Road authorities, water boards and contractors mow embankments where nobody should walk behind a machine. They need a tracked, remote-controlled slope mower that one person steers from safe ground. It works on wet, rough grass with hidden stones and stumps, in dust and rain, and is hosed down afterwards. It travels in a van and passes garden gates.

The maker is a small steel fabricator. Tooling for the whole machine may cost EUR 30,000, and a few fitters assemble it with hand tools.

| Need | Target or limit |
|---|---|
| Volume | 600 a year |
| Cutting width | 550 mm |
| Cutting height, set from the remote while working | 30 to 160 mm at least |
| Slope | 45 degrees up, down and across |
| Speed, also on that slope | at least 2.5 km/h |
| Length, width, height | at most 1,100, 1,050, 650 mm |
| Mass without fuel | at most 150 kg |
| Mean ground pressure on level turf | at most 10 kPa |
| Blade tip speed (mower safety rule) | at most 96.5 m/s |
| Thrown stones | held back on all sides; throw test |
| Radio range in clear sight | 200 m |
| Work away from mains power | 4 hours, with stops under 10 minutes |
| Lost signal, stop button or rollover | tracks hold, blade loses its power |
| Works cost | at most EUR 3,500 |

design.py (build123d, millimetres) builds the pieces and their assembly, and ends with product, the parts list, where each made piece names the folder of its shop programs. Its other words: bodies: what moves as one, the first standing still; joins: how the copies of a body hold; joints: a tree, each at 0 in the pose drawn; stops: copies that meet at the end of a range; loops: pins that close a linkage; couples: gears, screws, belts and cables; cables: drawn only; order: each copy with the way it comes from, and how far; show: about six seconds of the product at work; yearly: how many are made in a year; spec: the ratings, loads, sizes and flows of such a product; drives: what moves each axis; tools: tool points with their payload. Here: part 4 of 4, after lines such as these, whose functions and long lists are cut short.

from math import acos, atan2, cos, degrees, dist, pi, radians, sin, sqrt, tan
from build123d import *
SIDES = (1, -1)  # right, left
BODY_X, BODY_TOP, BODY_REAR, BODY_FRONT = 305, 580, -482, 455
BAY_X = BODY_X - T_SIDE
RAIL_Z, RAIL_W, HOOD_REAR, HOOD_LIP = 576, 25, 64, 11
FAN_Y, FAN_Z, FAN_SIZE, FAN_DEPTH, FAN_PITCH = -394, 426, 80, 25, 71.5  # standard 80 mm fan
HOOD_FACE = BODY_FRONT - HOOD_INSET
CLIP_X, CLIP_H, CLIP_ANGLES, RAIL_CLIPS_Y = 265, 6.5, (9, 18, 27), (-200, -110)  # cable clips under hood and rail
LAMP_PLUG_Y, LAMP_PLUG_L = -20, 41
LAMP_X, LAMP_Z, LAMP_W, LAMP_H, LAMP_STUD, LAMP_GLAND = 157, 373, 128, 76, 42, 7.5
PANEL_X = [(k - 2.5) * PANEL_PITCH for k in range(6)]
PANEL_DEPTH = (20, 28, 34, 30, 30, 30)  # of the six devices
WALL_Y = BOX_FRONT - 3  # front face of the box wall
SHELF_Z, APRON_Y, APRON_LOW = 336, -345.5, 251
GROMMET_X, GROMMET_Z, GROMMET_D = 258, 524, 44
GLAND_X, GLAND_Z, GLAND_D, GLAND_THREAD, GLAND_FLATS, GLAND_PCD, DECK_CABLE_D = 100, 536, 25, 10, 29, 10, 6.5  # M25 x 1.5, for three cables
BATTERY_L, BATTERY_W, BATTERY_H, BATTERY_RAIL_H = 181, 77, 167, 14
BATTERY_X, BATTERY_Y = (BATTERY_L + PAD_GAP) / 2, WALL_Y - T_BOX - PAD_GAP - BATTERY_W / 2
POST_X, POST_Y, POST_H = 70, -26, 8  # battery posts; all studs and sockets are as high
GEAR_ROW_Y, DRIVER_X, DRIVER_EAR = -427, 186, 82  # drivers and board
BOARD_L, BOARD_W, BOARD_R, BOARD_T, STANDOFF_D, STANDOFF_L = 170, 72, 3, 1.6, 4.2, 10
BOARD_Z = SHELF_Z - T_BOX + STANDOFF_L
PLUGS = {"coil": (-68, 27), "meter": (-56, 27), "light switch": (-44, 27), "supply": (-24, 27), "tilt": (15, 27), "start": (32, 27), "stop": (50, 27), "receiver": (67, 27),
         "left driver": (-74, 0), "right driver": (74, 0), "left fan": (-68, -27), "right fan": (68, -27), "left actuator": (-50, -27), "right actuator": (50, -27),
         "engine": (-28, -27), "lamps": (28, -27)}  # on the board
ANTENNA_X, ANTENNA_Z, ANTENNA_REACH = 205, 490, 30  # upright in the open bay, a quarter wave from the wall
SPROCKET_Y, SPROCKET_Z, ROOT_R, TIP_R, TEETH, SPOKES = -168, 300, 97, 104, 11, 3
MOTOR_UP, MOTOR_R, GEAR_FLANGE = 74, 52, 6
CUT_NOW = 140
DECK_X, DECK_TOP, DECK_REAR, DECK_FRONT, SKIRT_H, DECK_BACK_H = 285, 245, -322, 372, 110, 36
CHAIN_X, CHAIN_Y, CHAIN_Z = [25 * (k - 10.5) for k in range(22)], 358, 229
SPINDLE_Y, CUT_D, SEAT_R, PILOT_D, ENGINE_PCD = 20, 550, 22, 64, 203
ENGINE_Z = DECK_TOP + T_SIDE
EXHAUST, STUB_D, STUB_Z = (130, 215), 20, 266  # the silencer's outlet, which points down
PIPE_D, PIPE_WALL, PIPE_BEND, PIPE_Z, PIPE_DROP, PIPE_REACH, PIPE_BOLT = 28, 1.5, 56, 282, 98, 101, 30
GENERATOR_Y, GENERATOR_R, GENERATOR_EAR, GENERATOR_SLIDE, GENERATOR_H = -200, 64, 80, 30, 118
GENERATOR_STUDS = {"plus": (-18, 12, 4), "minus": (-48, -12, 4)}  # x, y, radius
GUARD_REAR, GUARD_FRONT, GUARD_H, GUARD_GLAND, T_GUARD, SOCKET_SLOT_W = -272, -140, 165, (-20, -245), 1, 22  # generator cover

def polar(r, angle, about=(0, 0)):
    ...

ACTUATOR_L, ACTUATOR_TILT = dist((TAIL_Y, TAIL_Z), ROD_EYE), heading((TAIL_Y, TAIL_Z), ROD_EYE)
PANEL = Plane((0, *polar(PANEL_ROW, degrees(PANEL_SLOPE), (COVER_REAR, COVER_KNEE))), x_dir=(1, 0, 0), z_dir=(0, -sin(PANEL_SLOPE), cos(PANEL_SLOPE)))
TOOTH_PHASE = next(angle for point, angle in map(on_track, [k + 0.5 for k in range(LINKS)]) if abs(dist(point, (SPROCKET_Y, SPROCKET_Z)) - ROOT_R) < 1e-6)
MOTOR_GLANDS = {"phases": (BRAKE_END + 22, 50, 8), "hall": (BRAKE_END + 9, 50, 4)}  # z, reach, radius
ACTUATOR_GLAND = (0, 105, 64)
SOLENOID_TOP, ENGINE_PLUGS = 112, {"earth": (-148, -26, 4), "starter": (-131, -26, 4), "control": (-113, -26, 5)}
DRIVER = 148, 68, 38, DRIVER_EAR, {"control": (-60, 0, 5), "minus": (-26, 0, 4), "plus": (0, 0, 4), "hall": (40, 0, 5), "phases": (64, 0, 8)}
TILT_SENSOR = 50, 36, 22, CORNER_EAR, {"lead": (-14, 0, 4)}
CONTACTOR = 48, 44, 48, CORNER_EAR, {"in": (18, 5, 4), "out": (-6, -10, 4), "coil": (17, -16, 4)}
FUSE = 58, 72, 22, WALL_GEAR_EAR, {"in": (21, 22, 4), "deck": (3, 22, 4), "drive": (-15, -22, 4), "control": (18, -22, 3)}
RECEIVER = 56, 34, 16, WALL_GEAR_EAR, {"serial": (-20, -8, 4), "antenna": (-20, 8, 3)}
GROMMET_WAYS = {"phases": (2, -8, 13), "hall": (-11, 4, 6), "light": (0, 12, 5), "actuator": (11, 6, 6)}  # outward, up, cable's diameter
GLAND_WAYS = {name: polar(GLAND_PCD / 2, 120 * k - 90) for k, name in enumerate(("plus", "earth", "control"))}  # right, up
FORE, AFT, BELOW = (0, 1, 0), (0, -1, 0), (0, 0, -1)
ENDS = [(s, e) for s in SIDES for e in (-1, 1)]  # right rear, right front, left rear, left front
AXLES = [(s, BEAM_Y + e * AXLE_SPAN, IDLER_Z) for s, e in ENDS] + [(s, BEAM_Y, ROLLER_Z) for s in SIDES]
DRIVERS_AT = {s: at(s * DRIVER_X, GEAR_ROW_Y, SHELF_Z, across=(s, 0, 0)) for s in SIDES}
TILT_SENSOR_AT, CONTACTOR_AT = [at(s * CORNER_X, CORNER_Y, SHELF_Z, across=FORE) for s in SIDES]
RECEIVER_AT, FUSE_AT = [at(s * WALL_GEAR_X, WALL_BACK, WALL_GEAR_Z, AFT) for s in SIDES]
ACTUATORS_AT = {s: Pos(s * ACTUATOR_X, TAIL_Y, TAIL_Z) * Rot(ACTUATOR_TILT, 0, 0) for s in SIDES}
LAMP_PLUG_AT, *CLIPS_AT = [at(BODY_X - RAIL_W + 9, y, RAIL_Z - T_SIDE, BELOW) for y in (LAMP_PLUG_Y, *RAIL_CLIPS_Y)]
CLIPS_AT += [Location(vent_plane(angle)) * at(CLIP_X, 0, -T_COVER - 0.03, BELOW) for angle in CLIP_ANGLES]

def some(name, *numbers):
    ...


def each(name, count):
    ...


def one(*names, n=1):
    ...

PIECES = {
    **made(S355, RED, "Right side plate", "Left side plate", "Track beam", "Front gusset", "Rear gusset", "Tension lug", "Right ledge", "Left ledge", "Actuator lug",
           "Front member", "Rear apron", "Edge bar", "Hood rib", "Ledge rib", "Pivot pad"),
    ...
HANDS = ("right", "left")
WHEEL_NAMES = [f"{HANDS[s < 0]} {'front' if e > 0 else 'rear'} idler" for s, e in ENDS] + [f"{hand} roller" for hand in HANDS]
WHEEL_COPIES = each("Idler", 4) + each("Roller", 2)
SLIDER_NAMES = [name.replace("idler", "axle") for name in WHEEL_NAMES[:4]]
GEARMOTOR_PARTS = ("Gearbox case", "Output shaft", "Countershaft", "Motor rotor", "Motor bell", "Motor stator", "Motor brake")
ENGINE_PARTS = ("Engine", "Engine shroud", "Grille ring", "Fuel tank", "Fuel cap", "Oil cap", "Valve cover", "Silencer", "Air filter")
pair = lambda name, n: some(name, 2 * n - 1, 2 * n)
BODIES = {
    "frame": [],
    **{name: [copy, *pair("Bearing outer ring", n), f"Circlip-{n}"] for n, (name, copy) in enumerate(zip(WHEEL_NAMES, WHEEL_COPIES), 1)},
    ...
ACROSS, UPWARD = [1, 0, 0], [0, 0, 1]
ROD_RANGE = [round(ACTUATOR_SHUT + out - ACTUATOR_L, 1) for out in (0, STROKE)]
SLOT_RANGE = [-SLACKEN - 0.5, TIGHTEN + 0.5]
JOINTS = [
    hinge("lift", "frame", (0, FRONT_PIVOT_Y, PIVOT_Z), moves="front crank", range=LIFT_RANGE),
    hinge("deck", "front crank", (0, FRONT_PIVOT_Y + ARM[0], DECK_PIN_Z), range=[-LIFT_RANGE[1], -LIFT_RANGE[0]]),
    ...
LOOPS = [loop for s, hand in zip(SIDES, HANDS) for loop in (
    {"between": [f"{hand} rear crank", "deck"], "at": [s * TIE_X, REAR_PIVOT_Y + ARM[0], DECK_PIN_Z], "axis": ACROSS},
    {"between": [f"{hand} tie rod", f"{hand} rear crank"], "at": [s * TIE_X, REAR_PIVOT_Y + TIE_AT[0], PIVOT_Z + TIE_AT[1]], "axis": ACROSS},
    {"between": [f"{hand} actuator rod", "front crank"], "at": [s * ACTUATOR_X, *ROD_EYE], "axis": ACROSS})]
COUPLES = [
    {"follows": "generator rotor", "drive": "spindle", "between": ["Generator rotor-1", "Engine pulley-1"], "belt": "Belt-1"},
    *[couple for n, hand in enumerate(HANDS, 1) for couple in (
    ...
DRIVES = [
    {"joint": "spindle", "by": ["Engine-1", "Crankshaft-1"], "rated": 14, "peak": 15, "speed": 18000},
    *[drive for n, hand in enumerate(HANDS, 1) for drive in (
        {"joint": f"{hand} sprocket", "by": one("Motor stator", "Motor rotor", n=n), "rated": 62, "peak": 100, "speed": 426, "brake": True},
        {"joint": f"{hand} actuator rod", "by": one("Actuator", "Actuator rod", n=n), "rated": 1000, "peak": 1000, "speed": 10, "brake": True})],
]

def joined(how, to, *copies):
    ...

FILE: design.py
# Welds are MAG fillets under CO2, stitched on the thin sheets; the mesh is spot welded, the pegs stud welded.
# Glue is the pieces' own adhesive backing; in the pivot pins it is medium-strength thread locker.
JOINS = [
    *[join for n, hand in enumerate(("Right", "Left"), 1) for join in (
        *joined("weld", f"{hand} side plate-1", *one("Track beam", "Front gusset", "Edge bar", n=n), *pair("Rear gusset", n), *one(f"{hand} ledge", "Front member", "Rear apron", "Box shell")),
        *joined("weld", f"Track beam-{n}", f"Front gusset-{n}", *pair("Rear gusset", n), *pair("Tension lug", n)),
        *joined("weld", f"{hand} side plate-1", *pair("Ledge rib", n), *pair("Hood peg", n)),
        *joined("weld", f"{hand} ledge-1", *pair("Actuator lug", n), *pair("Ledge rib", n), *some("Pivot pad", n, n + 2), "Front member-1"),
        *joined("weld", "Cross tube-1", *one("Outer lever", "Front crank", n=n)),
        *joined("weld", f"Front crank-{n}", *some("Crank boss", n, n + 4)),
        *joined("weld", f"Rear crank-{n}", *some("Crank boss", n + 2, n + 6)),
        *joined("press", f"Front crank-{n}", *some("Crank bush", n, n + 4)),
        *joined("press", f"Rear crank-{n}", *some("Crank bush", n + 2, n + 6)),
        *joined("press", f"Outer lever-{n}", f"Pivot bush-{n}"))],
    *[[f"Crank bush-{n}", f"Crank boss-{n}", "press"] for n in range(1, 9)],
    *[[f"Deck pin-{n + 4}", f"Pivot pin-{n}", "glue"] for n in (1, 2, 3, 4)],
    *joined("weld", "Box shell-1", "Rear apron-1", "Battery rail-1"),
    *joined("weld", "Rear apron-1", *each("Edge bar", 2)),
    *joined("weld", "Hood-1", *each("Hood rib", 2), "Hood mesh-1"),
    *joined("weld", "Deck-1", *each("Deck rib", 2), *each("Skirt knee", 4), *each("Deck lug", 4), "Engine seat-1", "Chain comb-1"),
    *joined("weld", "Tail pipe-1", "Pipe flange-1"),
    *[[f"Tension screw-{n}", f"Tensioner-{n}", "weld"] for n in (1, 2, 3, 4)],
    *joined("press", "Box shell-1", *each("Floor nut", 3), *each("Lip nut", 3), *each("Module nut", 12), *each("Strap nut", 2), *each("Standoff", 6)),
    *joined("press", "Belt cover-1", *each("Belt cover nut", 6)),
    *[[f"Hood nut-{n}", f"Hood rib-{1 + (n > 5)}", "press"] for n in range(1, 11)],
    *[join for n, copy in enumerate(WHEEL_COPIES, 1) for join in (
        *joined("press", copy, *pair("Bearing outer ring", n)), *joined("press", f"Axle-{n}", *pair("Bearing inner ring", n)), [f"Circlip-{n}", copy, "snap"])],
    *[[f"E-clip-{n}", pin, "snap"] for n, pin in enumerate(each("Fork pin", 4) + each("Tail pin", 2) + each("Rod pin", 2), 1)],
    *joined("press", "Deck-1", *each("Flap nut", 11), *each("Pipe nut", 2)),
    *joined("linked", "Chain rod-1", *each("Chain strand", len(CHAIN_X))),
    *joined("snap", "Box shell-1", "Grommet-1", "Left grommet-1"),
    *joined("glue", "Right side plate-1", "Lamp plug-1", *each("Cable clip", 2)),
    *joined("glue", "Hood-1", *some("Cable clip", 3, 4, 5)),
    *joined("snap", "Rear cover-1", "Voltmeter-1", "Light switch-1"),
    ["Battery pad-1", "Box shell-1", "glue"], ["Battery pad-2", "Battery strap-1", "glue"], ["Battery spacer-1", "Battery-1", "glue"],
]


def put(copies, way=None, travel=None, **more):
    step = {"put": [copies] if isinstance(copies, str) else copies, **more}
    return {**step, "from": list(way), "travel": travel} if way else step


def group(name, *steps):
    return {"group": name, "steps": list(steps)}


def wheel_steps(n, s, hand):
    """One wheel is built on the bench, lifted into its beam and bolted from both sides."""
    out, inner, name = (s, 0, 0), (-s, 0, 0), WHEEL_NAMES[n - 1]
    bearing = lambda k: one("Bearing outer ring", "Bearing inner ring", n=k)
    steps = [group(name, put(WHEEL_COPIES[n - 1]), put(bearing(2 * n - 1), out, 60), put(f"Axle-{n}", inner, 75), put(f"Bearing spacer-{n}", out, 55),
                   put(bearing(2 * n), out, 40), put(f"Circlip-{n}", out, 25), put(f"Axle shim-{n}", out, 25), put(f"Axle spacer-{n}", out, 25)),
             put(f"@{name}", BELOW, 150), put(f"Axle washer-{n + 6}", inner, 10), put(f"Axle bolt-{n + 6}", inner, 35)]
    if n <= 4:
        e = ENDS[n - 1][1]
        steps += [group(f"tensioner {n}", put(f"Tensioner-{n}"), put(f"Tension screw-{n}", (0, e, 0), 130), put(f"Tension nut-{2 * n - 1}", (0, -e, 0), 75),
                        put(f"Tension washer-{2 * n - 1}", (0, -e, 0), 60)),
                  put(f"@tensioner {n}", (0, e, 0), 70), put(f"Tension washer-{2 * n}", (0, -e, 0), 50), put(f"Tension nut-{2 * n}", (0, -e, 0), 50)]
    return steps + [put(f"Axle washer-{n}", out, 35), put(f"Axle bolt-{n}", out, 45)]


def side_steps(step):
    """The steps that step(n, outward, inward) gives, on the right and then on the left."""
    return [s for n, side in enumerate(SIDES, 1) for s in step(n, (side, 0, 0), (-side, 0, 0))]


four = lambda name, n: some(name, *range(4 * n - 3, 4 * n + 1))
five = lambda name, n: some(name, *range(5 * n - 4, 5 * n + 1))
PANEL_OUT, PANEL_IN = tuple(PANEL.z_dir), tuple(-PANEL.z_dir)
key_way = lambda n: (0, *polar(1, 0 if n == 1 else 2 * TOOTH_PHASE))

ORDER = [
    group("box", put("Box shell-1"), put("Battery rail-1", UPWARD, 20), put("Rear apron-1", BELOW, 20), put(each("Floor nut", 3), FORE, 10),
          put(each("Lip nut", 3), AFT, 10), put(each("Module nut", 8) + each("Strap nut", 2) + each("Standoff", 6), BELOW, 15), put(some("Module nut", 9, 10, 11, 12), FORE, 10)),
    *[group(f"{hand.lower()} side", put(f"{hand} side plate-1"), put(f"Track beam-{n}", (s, 0, 0), 30), put([f"Front gusset-{n}"] + pair("Rear gusset", n), (s, 0, 0), 140),
            put(pair("Tension lug", n), (s, 0, 0), 20), put(pair("Ledge rib", n) + pair("Hood peg", n), (-s, 0, 0), 20), put(f"{hand} ledge-1", (-s, 0, 0), 70),
            put(some("Pivot pad", n, n + 2), (-s, 0, 0), 20), put(pair("Actuator lug", n), UPWARD, 20))
      for n, (s, hand) in enumerate(zip(SIDES, ("Right", "Left")), 1)],
    put("@right side"), put("Front member-1", (-1, 0, 0), 80), put("@box", (-1, 0, 0), 80), put("@left side", (-1, 0, 0), 80), put(each("Edge bar", 2), FORE, 20),
    *[step for n, (s, y, z) in enumerate(AXLES, 1) for step in wheel_steps(n, s, HANDS[s < 0])],
    *side_steps(lambda n, out, inner: [
        put(one(*GEARMOTOR_PARTS, n=n), out, 200), put(four("Gearmotor washer", n), out, 70), put(four("Gearmotor screw", n), out, 70), put(four("Gearmotor nut", n), inner, 20),
        put(f"Sprocket key-{n}", key_way(n), 10), put(f"Sprocket-{n}", out, 60), put(f"Sprocket cap-{n}", out, 15), put(f"Sprocket screw-{n}", out, 40)]),

    group("front crank", put("Cross tube-1"), *side_steps(lambda n, out, inner: [put(f"Front crank-{n}", out, 80), put(some("Crank boss", n, n + 4), inner, 12), put(f"Outer lever-{n}", out, 20)]),
          *side_steps(lambda n, out, inner: [put(one("Crank bush", "Pivot bush", n=n), out, 20), put(f"Crank bush-{n + 4}", inner, 20)])),
    put("@front crank", UPWARD, 260),
    *side_steps(lambda n, out, inner: [
        put(f"Pivot pin-{n}", out, 70), put(f"Lift shim-{n + 4}", BELOW, 40), put(f"Deck pin-{n + 4}", inner, 45),
        put(one("Actuator", "Actuator rod", n=n), UPWARD, 50), put(f"Tail pin-{n}", out, 40), put(f"E-clip-{n + 4}", UPWARD, 12),
        put(f"Inner rod spacer-{n}", (0, -0.5, 1), 40), put(f"Rod pin-{n}", out, 75), put(f"E-clip-{n + 6}", UPWARD, 12),
        group(f"tie rod {n}", put(f"Tie rod-{n}"), put(f"Tie rod nut-{n}", FORE, 25), put(f"Tie rod nut-{n + 2}", AFT, 25), put(f"Fork-{n}", FORE, 25), put(f"Fork-{n + 2}", AFT, 25)),
        {"put": [f"@tie rod {n}"], "path": [[0, -55, 0], [0, 0, 220]]}, put(f"Fork pin-{n}", inner, 25), put(f"E-clip-{n}", UPWARD, 12),
        group(f"rear crank {n}", put(f"Rear crank-{n}"), put(some("Crank boss", n + 2, n + 6), inner, 12), put(f"Crank bush-{n + 2}", out, 20), put(f"Crank bush-{n + 6}", inner, 20)),
        put(f"@rear crank {n}", BELOW, 120),
        put(f"Pivot pin-{n + 2}", out, 70), put(f"Lift shim-{n + 6}", BELOW, 40), put(f"Deck pin-{n + 6}", inner, 45),
        put(f"Fork pin-{n + 2}", inner, 25), put(f"E-clip-{n + 2}", UPWARD, 12)]),

    group("belt cover", put("Belt cover-1"), put(each("Belt cover nut", 6), BELOW, 10)),
    group("generator cover", put("Generator cover-1"), put("Deck gland-2", UPWARD, 20), put("Gland nut-2", BELOW, 20)),
    group("tail pipe", put("Tail pipe-1"), put("Pipe flange-1", UPWARD, 50)),
    group("deck", put("Deck-1"), put(each("Flap nut", 11), FORE, 10), put(each("Pipe nut", 2), UPWARD, 10),
          put(each("Deck rib", 2) + each("Skirt knee", 4) + ["Chain comb-1"], BELOW, 120), put(each("Deck lug", 4) + ["Engine seat-1"], UPWARD, 20),
          put(one("Crankshaft", *ENGINE_PARTS), UPWARD, 100), put(each("Engine washer", 3), BELOW, 10), put(each("Engine bolt", 3), BELOW, 35),
          put("@tail pipe", BELOW, 150), put(each("Pipe bolt", 2), BELOW, 20),
          put(one("Generator", "Generator rotor"), UPWARD, 60), put(each("Generator bolt", 2), BELOW, 30), put(each("Generator washer", 2), UPWARD, 20), put(each("Generator nut", 2), UPWARD, 20),
          put("Thrust washer-1", BELOW, 80), put("Crank key-1", ACROSS, 10), put("Engine pulley-1", BELOW, 80),
          put("Belt-1", in_place="wound"),  # endless: laid over the pulleys with the generator slid forward
          put("@belt cover", BELOW, 110), put("@generator cover", UPWARD, 175), put(each("Belt cover bolt", 6), UPWARD, 18),
          put("Blade hub-1", BELOW, 70), put("Blade bar-1", BELOW, 30), put(each("Hub washer", 4) + ["Centre washer-1"], BELOW, 10), put(each("Hub bolt", 4) + ["Centre bolt-1"], BELOW, 45),
          put(each("Blade", 2), BELOW, 25), put(each("Blade bush", 2), BELOW, 25), put(each("Blade bolt", 2), BELOW, 40), put(each("Blade nut", 2), UPWARD, 20),
          put("Flap-1", AFT, 20), put("Flap strip-1", AFT, 20), put(each("Flap bolt", 11), AFT, 25),
          put(each("Chain strand", len(CHAIN_X)), BELOW, 110), put("Chain rod-1", ACROSS, 600),
          *side_steps(lambda n, out, inner: [put(f"Chain rod washer-{n}", out, 20), put(f"Chain rod nut-{n}", out, 20)])),
    {"put": ["@deck"], "path": [[0, 35, -40], [0, 0, -410]]},
    *side_steps(lambda n, out, inner: [put(some("Lift shim", n, n + 2), path=[[0, 40, 30], [0, 0, 330]]), put(some("Deck pin", n, n + 2), out, 42),
                                       put(some("Pin washer", n, n + 2), inner, 22), put(some("Pin nut", n, n + 2), inner, 20)]),
    put(each("Track", 2), in_place="wound"),  # endless: levered over the wheels while the tensioners are slack

    put(each("Motor driver", 2) + one("Contactor", "Tilt sensor", "Control board"), UPWARD, 30), put(each("Module screw", 8) + each("Board screw", 6), UPWARD, 30),
    put(one("Grommet", "Left grommet", "Deck gland"), FORE, 15), put("Gland nut-1", AFT, 15),
    put(each("Cable clip", 2) + ["Lamp plug-1"], BELOW, 15), put("Antenna-1", FORE, 20), put("Antenna nut-1", AFT, 15),
    *[step for name, screws in (("Receiver-1", (9, 10)), ("Fuse holder-1", (11, 12))) for step in (put(name, AFT, 20), put(some("Module screw", *screws), AFT, 20))],
    *side_steps(lambda n, out, inner: [put(f"Fan-{n}", AFT, 150), put(four("Fan screw", n), out, 45), put(four("Fan nut", n), inner, 10)]),
    put("Battery pad-1", AFT, 20), group("right battery", put("Battery-1"), put("Battery spacer-1", (-1, 0, 0), 20)),
    *[{"put": [copy], "path": [[0, 0, BATTERY_RAIL_H + 2], [0, -4, 0], [0, 0, 240]]} for copy in ("@right battery", "Battery-2")],
    group("battery strap", put("Battery strap-1"), put("Battery pad-2", BELOW, 20)), put("@battery strap", UPWARD, 250), put(each("Strap screw", 2), UPWARD, 20),
    group("rear cover", put("Rear cover-1"), put(one("Voltmeter", "Light switch", "Power button", "Start button", "Stop button", "Circuit breaker"), PANEL_OUT, 50),
          put(["Power button nut-1"] + each("Button nut", 3), PANEL_IN, 45)),
    put("@rear cover", UPWARD, 260), put(each("Cover screw", 3), AFT, 20), put(some("Cover screw", 4, 5, 6), FORE, 20),
    group("hood", put("Hood-1"), *side_steps(lambda n, out, inner: [group(f"hood rib {n}", put(f"Hood rib-{n}"), put(five("Hood nut", n), inner, 10)), put(f"@hood rib {n}", out, 20)]),
          put("Hood mesh-1", BELOW, 30), put(some("Cable clip", 3, 4, 5), BELOW, 30), *side_steps(lambda n, out, inner: [put(one("Lamp", "Lamp lens", n=n), FORE, 25)]), put(each("Lamp nut", 4), AFT, 20)),
    put("@hood", (0, 1, 1), 250), *side_steps(lambda n, out, inner: [put(five("Hood washer", n), out, 10), put(five("Hood screw", n), out, 20)]),
]

# ---- Cables ----
# The panel's leads are long enough to tilt its cover back and unplug them; the hood's lamps have their own plug.
# The deck's three cables hang in a loop 375 long between two glands, which are 290 apart at the lowest cut.

LOOP_Y, GENERATOR_LUG_Z = -170, DECK_TOP + GENERATOR_H + POST_H - 3.5


def cable(d, *way, colour="black"):
    """Straight runs between corners, bent to 3.3 diameters. A body's name hands the corners after it to that body."""
    corners, body = [], "frame"
    for item in way:
        if isinstance(item, str):
            body = item
        else:
            corners.append((body, Vector(item)))
    runs = [(q - p).normalized() for (_, p), (_, q) in zip(corners, corners[1:])]
    through = [(*corners[0], runs[0])]
    for (body, p), before, after in zip(corners[1:], runs, runs[1:]):
        r, half = 3.3 * d, radians(before.get_angle(after)) / 2
        if half < 0.001:
            through.append((body, p, after))
            continue
        middle = p + (after - before).normalized() * (r / cos(half) - r)
        through += [(body, p - before * r * tan(half), before), (body, middle, (before + after).normalized()), (body, p + after * r * tan(half), after)]
    through.append((*corners[-1], runs[-1]))
    return {"d": d, "finish": f"{colour} rubber", "through": [[body, [round(v, 2) for v in p], [round(v, 4) for v in t]] for body, p, t in through]}


def lead(p, way, length):
    """The first two corners of a cable that leaves p straight along way."""
    return [Vector(p), Vector(p) + Vector(way) * length]


def rise(p, z):
    return lead(p, UPWARD, z - Vector(p).Z)


def terminal(place, sizes, name, side=None):
    """The top of a module's stud or socket, or the side of a stud, where a second lug leaves."""
    x, y, r = sizes[4][name]
    return (place * Pos(x, y, sizes[2] + POST_H - (3.5 if side else 0))).position + Vector(side or (0, 0, 0)) * r


def plug(name, z):
    x, y = PLUGS[name]
    return rise((x, GEAR_ROW_Y + y, BOARD_Z + BOARD_T), z)


def post(s, end):
    return Vector(s * (BATTERY_X + end * POST_X), BATTERY_Y + POST_Y, SHELF_Z + BATTERY_H + POST_H)


def device(k, length, across=0):
    return lead(PANEL.from_local_coords((PANEL_X[k] + across, 0, -PANEL_DEPTH[k])), PANEL_IN, length)


def wall(s, name, rear, front):
    """Straight through the grommet, from y = rear to y = front."""
    u, v, _ = GROMMET_WAYS[name]
    return [(s * (GROMMET_X + u), y, GROMMET_Z + v) for y in (rear, WALL_Y, front)]


def motor_gland(s, name, length):
    z, reach, _ = MOTOR_GLANDS[name]
    return lead((s * (BODY_X + z), SPROCKET_Y - reach, SPROCKET_Z + MOTOR_UP), AFT, length)


def engine_lug(name, length):
    """A lug that leaves a stud or socket of the starter rearward."""
    x, y, r = ENGINE_PLUGS[name]
    return lead((x, SPINDLE_Y + y - r, ENGINE_Z + SOLENOID_TOP + POST_H - 3.5), AFT, length)


def generator_lug(name, way, length):
    x, y, r = GENERATOR_STUDS[name]
    way = Vector(way).normalized()
    return lead(Vector(x, GENERATOR_Y + y, GENERATOR_LUG_Z) + way * r, way, length)


def deck_loop(name, rear, low):
    """From y = rear through the wall's gland, round the slack loop, and down through the generator cover's gland to z = low."""
    (u, v), (x, y) = GLAND_WAYS[name], GUARD_GLAND
    z = GLAND_Z + v
    return [(GLAND_X + u, rear, z), (GLAND_X + u, WALL_Y, z), (GLAND_X + u, LOOP_Y + u, z), "deck", (x - u, LOOP_Y + u, z), (x - u, y - v, z), (x - u, y - v, low)]


def to_generator(name, stud, rear):
    """The loop, and on to a stud of the generator."""
    way, (x, y, _) = deck_loop(name, rear, GENERATOR_LUG_Z), GENERATOR_STUDS[stud]
    return [*way, generator_lug(stud, Vector(way[-1]) - (x, GENERATOR_Y + y, GENERATOR_LUG_Z), 0)[0]]


def lamp_gland(s, across, length):
    return lead((s * LAMP_X + across, HOOD_FACE - 5, LAMP_Z), AFT, length)


def lamp_plug(end):
    return (LAMP_PLUG_AT * Pos(0, -end * LAMP_PLUG_L / 2, CLIP_H)).position


def clipped(places):
    return [(place * Pos(0, y, CLIP_H)).position for place in places for y in (20, -20)]


def side_cables(s, hand):
    driver = lambda name, z: rise(terminal(DRIVERS_AT[s], DRIVER, name), z)
    actuator = (ACTUATORS_AT[s] * Pos(*ACTUATOR_GLAND)).position
    return [
        cable(13, *driver("phases", 456), *wall(s, "phases", -362, -170), (s * 175, -165, 470), (s * 165, -270, 468), *motor_gland(s, "phases", 52)[::-1]),
        cable(6, *driver("hall", 470), *wall(s, "hall", -367, -235), (s * 148, -245, 500), *motor_gland(s, "hall", 30)[::-1]),
        cable(6, *plug(f"{hand} actuator", 456), (s * 269, -454, 456), *wall(s, "actuator", -380, -275), (s * 282, -225, 520), (s * 280, -35, 489),
              f"{hand} actuator", *lead(actuator, (0, *polar(1, 90 + ACTUATOR_TILT)), 28)[::-1]),
        cable(4, *plug(f"{hand} driver", 405), *driver("control", 405)[::-1]),
        cable(3, *plug(f"{hand} fan", 420), *lead((s * (BAY_X - FAN_DEPTH / 2), FAN_Y - FAN_SIZE / 2, 420), AFT, 20)[::-1])]


# Rails
#   BAT     24 V, two 12 V starter batteries in series, to the fuse box beside them; every lead that leaves it has its fuse there.
#   DECK    BAT behind the 70 A fuse, 10 mm2: the starter (30 A), and the generator, which holds 28 V and gives 55 A at most.
#   EARTH   battery minus to the generator's minus and on to the engine block, 10 mm2: the return of everything on the deck.
#   DRIVE   BAT behind the 80 A fuse and the contactor, 49 A rated, 80 A peak, 10 mm2: both motor drivers.
#   +24V    BAT behind the 15 A fuse, the 10 A breaker and the power button, 7.5 A, 1.5 mm2: the board, lift and starter solenoid.
#   AUX     +24V behind the board's 2 A fuse, 1.2 A: fans, lamps, meter, and the 5 V converter (0.1 A: controller, receiver and tilt sensor).
#   RUN     AUX behind the stop button and the tilt sensor's switch, 0.4 A: the coils of contactor and relays, the lift's transistor and the fuel solenoid.
# Loads
#   Track motors: each from its driver, 40 A peak, 3 x 6 mm2, 13 across. Hall sensors and brake: from the same driver, 7 x 0.34 mm2.
#   Drivers: speed, direction and enable from the board, 4 x 0.25 mm2. Tilt sensor: supply, pitch and switch, 5 x 0.25 mm2.
#   Lift actuators: 2.5 A each, 2 x 1 mm2, with their own limit switches. Relays K1 and K2 set the way; transistor Q2 makes and breaks the current.
#   Starter solenoid (K3), magneto (K4), fuel solenoid and low-oil switch: the engine's plug, 4 x 0.75 mm2. If it comes off, the fuel shuts.
#   Stop button, tipping over, power off or a lost signal: the contactor drops, both brakes close, the lift stands, and K4 earths the magneto.
CABLES = [
    cable(6, *rise(post(1, -1), 538), *rise(post(-1, -1), 538)[::-1]),
    cable(6, *rise(post(-1, 1), 538), (-215, -366, 538), *lead(terminal(FUSE_AT, FUSE, "in"), AFT, 35)[::-1], colour="red"),
    cable(6, terminal(FUSE_AT, FUSE, "drive", BELOW), terminal(CONTACTOR_AT, CONTACTOR, "in"), colour="red"),
    cable(6, *rise(terminal(CONTACTOR_AT, CONTACTOR, "out"), 434), *rise(terminal(DRIVERS_AT[-1], DRIVER, "plus"), 434)[::-1], colour="red"),
    cable(6, *lead(terminal(DRIVERS_AT[-1], DRIVER, "plus", AFT), AFT, 38), (-150, -469, 396), (150, -469, 396), *lead(terminal(DRIVERS_AT[1], DRIVER, "plus", AFT), AFT, 38)[::-1], colour="red"),
    cable(6, *lead(post(1, 1) - (0, 6, 4), AFT, 26), (160, -402, 445), *rise(terminal(DRIVERS_AT[1], DRIVER, "minus"), 410)[::-1]),
    cable(6, *lead(terminal(DRIVERS_AT[1], DRIVER, "minus", AFT), AFT, 38), *lead(terminal(DRIVERS_AT[-1], DRIVER, "minus", AFT), AFT, 38)[::-1]),
    cable(DECK_CABLE_D, *lead(terminal(FUSE_AT, FUSE, "deck"), AFT, 22), (-233, -352, 556), *to_generator("plus", "plus", -345), colour="red"),
    cable(DECK_CABLE_D, *rise(post(1, 1), 538.5), *to_generator("earth", "minus", -373)),
    cable(DECK_CABLE_D, *plug("engine", 440), (80, -440, 445), *deck_loop("control", -394, 378), (25, -160, 378), (-95, -100, 370), *engine_lug("control", 45)[::-1]),
    cable(DECK_CABLE_D, "deck", *generator_lug("plus", (-1, 1, 0), 45), (-118, -110, 366), *engine_lug("starter", 50)[::-1], colour="red"),
    cable(DECK_CABLE_D, "deck", *generator_lug("minus", (-1, 1, 0), 45), (-98, -140, 366), (-125, -125, 350), *engine_lug("earth", 60)[::-1]),
    cable(5, *plug("lamps", 468), (GROMMET_X, -454, 468), *wall(1, "light", -386, -270), *clipped(CLIPS_AT[:2]), lamp_plug(-1)),
    cable(5, *lead(lamp_plug(1), FORE, 15), (278, HOOD_REAR, 551), *clipped(CLIPS_AT[2:]), (CLIP_X, 444, 442), (CLIP_X, 444, LAMP_Z + 10), (220, 426, LAMP_Z), *lamp_gland(1, 3, 23)[::-1]),
    cable(4, *lamp_gland(1, -3, 16), *lamp_gland(-1, 0, 16)[::-1]),
    *[c for s, hand in zip(SIDES, HANDS) for c in side_cables(s, hand)],
    cable(3, *lead(terminal(FUSE_AT, FUSE, "control"), AFT, 20), (-195, -389, 445), (185, -389, 448), (183, -392, 476), *device(5, 22, 4)[::-1], colour="red"),
    cable(3, *device(5, 12, -4), (200, -412, 474), (-32, -412, 474), *device(2, 12, 4)[::-1], colour="red"),
    cable(3, *device(2, 14, -4), (-36, -446, 436), *plug("supply", 396)[::-1], colour="red"),
    cable(3, *lead(terminal(DRIVERS_AT[-1], DRIVER, "minus", FORE), FORE, 14), (-150, -388, 395), (-21, -388, 395), *lead(plug("supply", 0)[0] + (3, 0, 0), UPWARD, 30)[::-1]),
    cable(4, *device(0, 34), (-190, -394, 460), *plug("meter", 445)[::-1]),
    cable(4, *device(1, 24), (-110, -395, 470), *plug("light switch", 460)[::-1]),
    cable(4, *device(3, 24), (-10, -397, 462), (-10, -398, 425), *plug("start", 420)[::-1]),
    cable(4, *device(4, 22), (110, -395, 462), *plug("stop", 445)[::-1]),
    cable(4, *plug("coil", 420), (-205, -392, 420), *rise(terminal(CONTACTOR_AT, CONTACTOR, "coil"), 420)[::-1]),
    cable(4, *plug("receiver", 415), (214, -392, 415), *lead(terminal(RECEIVER_AT, RECEIVER, "serial"), AFT, 25)[::-1]),
    cable(5, *plug("tilt", 398), (40, -391, 398), (215, -391, 398), *rise(terminal(TILT_SENSOR_AT, TILT_SENSOR, "lead"), 398)[::-1]),
    cable(2.5, *lead(terminal(RECEIVER_AT, RECEIVER, "antenna"), AFT, 11), *lead((ANTENNA_X, WALL_Y - 11, ANTENNA_Z), AFT, 20)[::-1]),
]

both_rods = lambda travel: {f"{hand} actuator rod": travel for hand in HANDS}

product = {
    "name": "Tracked radio-controlled slope mower, 550 mm cut",
    "yearly": 600,
    "pieces": PIECES,
    "bodies": BODIES,
    "joins": JOINS,
    "joints": JOINTS,
    "loops": LOOPS,
    "couples": COUPLES,
    "stops": [{"joint": name, "at": end, "between": [f"Axle bolt-{n}", f"Track beam-{(n + 1) // 2}"]} for n, name in enumerate(SLIDER_NAMES, 1) for end in SLOT_RANGE],
    "drives": DRIVES,
    "tools": [{"on": "Blade bar-1", "at": [0, SPINDLE_Y, CUT_NOW], "payload_kg": 0}],  # it cuts, and carries nothing
    "cables": CABLES,
    "order": ORDER,
    "show": [
        {"move": {**both_rods(ROD_RANGE[0] + 6), "spindle": 720}, "seconds": 1.5},
        {"move": {"right sprocket": 360, "left sprocket": 360, "spindle": 2880}, "seconds": 2, "steady": True},
        {"move": {"right sprocket": 180, "left sprocket": 540, "spindle": 3960}, "seconds": 1, "steady": True},
        {"move": {**both_rods(ROD_RANGE[1] - 1), "spindle": 4680}, "seconds": 1.5},
    ],
    "spec": {"size": [934, 965, BODY_TOP], "grams": 132000, "volts": 24,
             "loads": [{"joint": "right sprocket", "newton_metres": 100}, {"on": "Idler-1", "newtons": 2300, "way": list(FORE)}],  # a stalled drive, and its track's pull on the rear idler
             "flows": [{"of": "exhaust gas", "bar": 0.02, "bore": STUB_D - 3, "in": [*EXHAUST, STUB_Z - 4], "out": [EXHAUST[0], EXHAUST[1] + PIPE_REACH - 4, PIPE_Z - PIPE_DROP]}]},
}
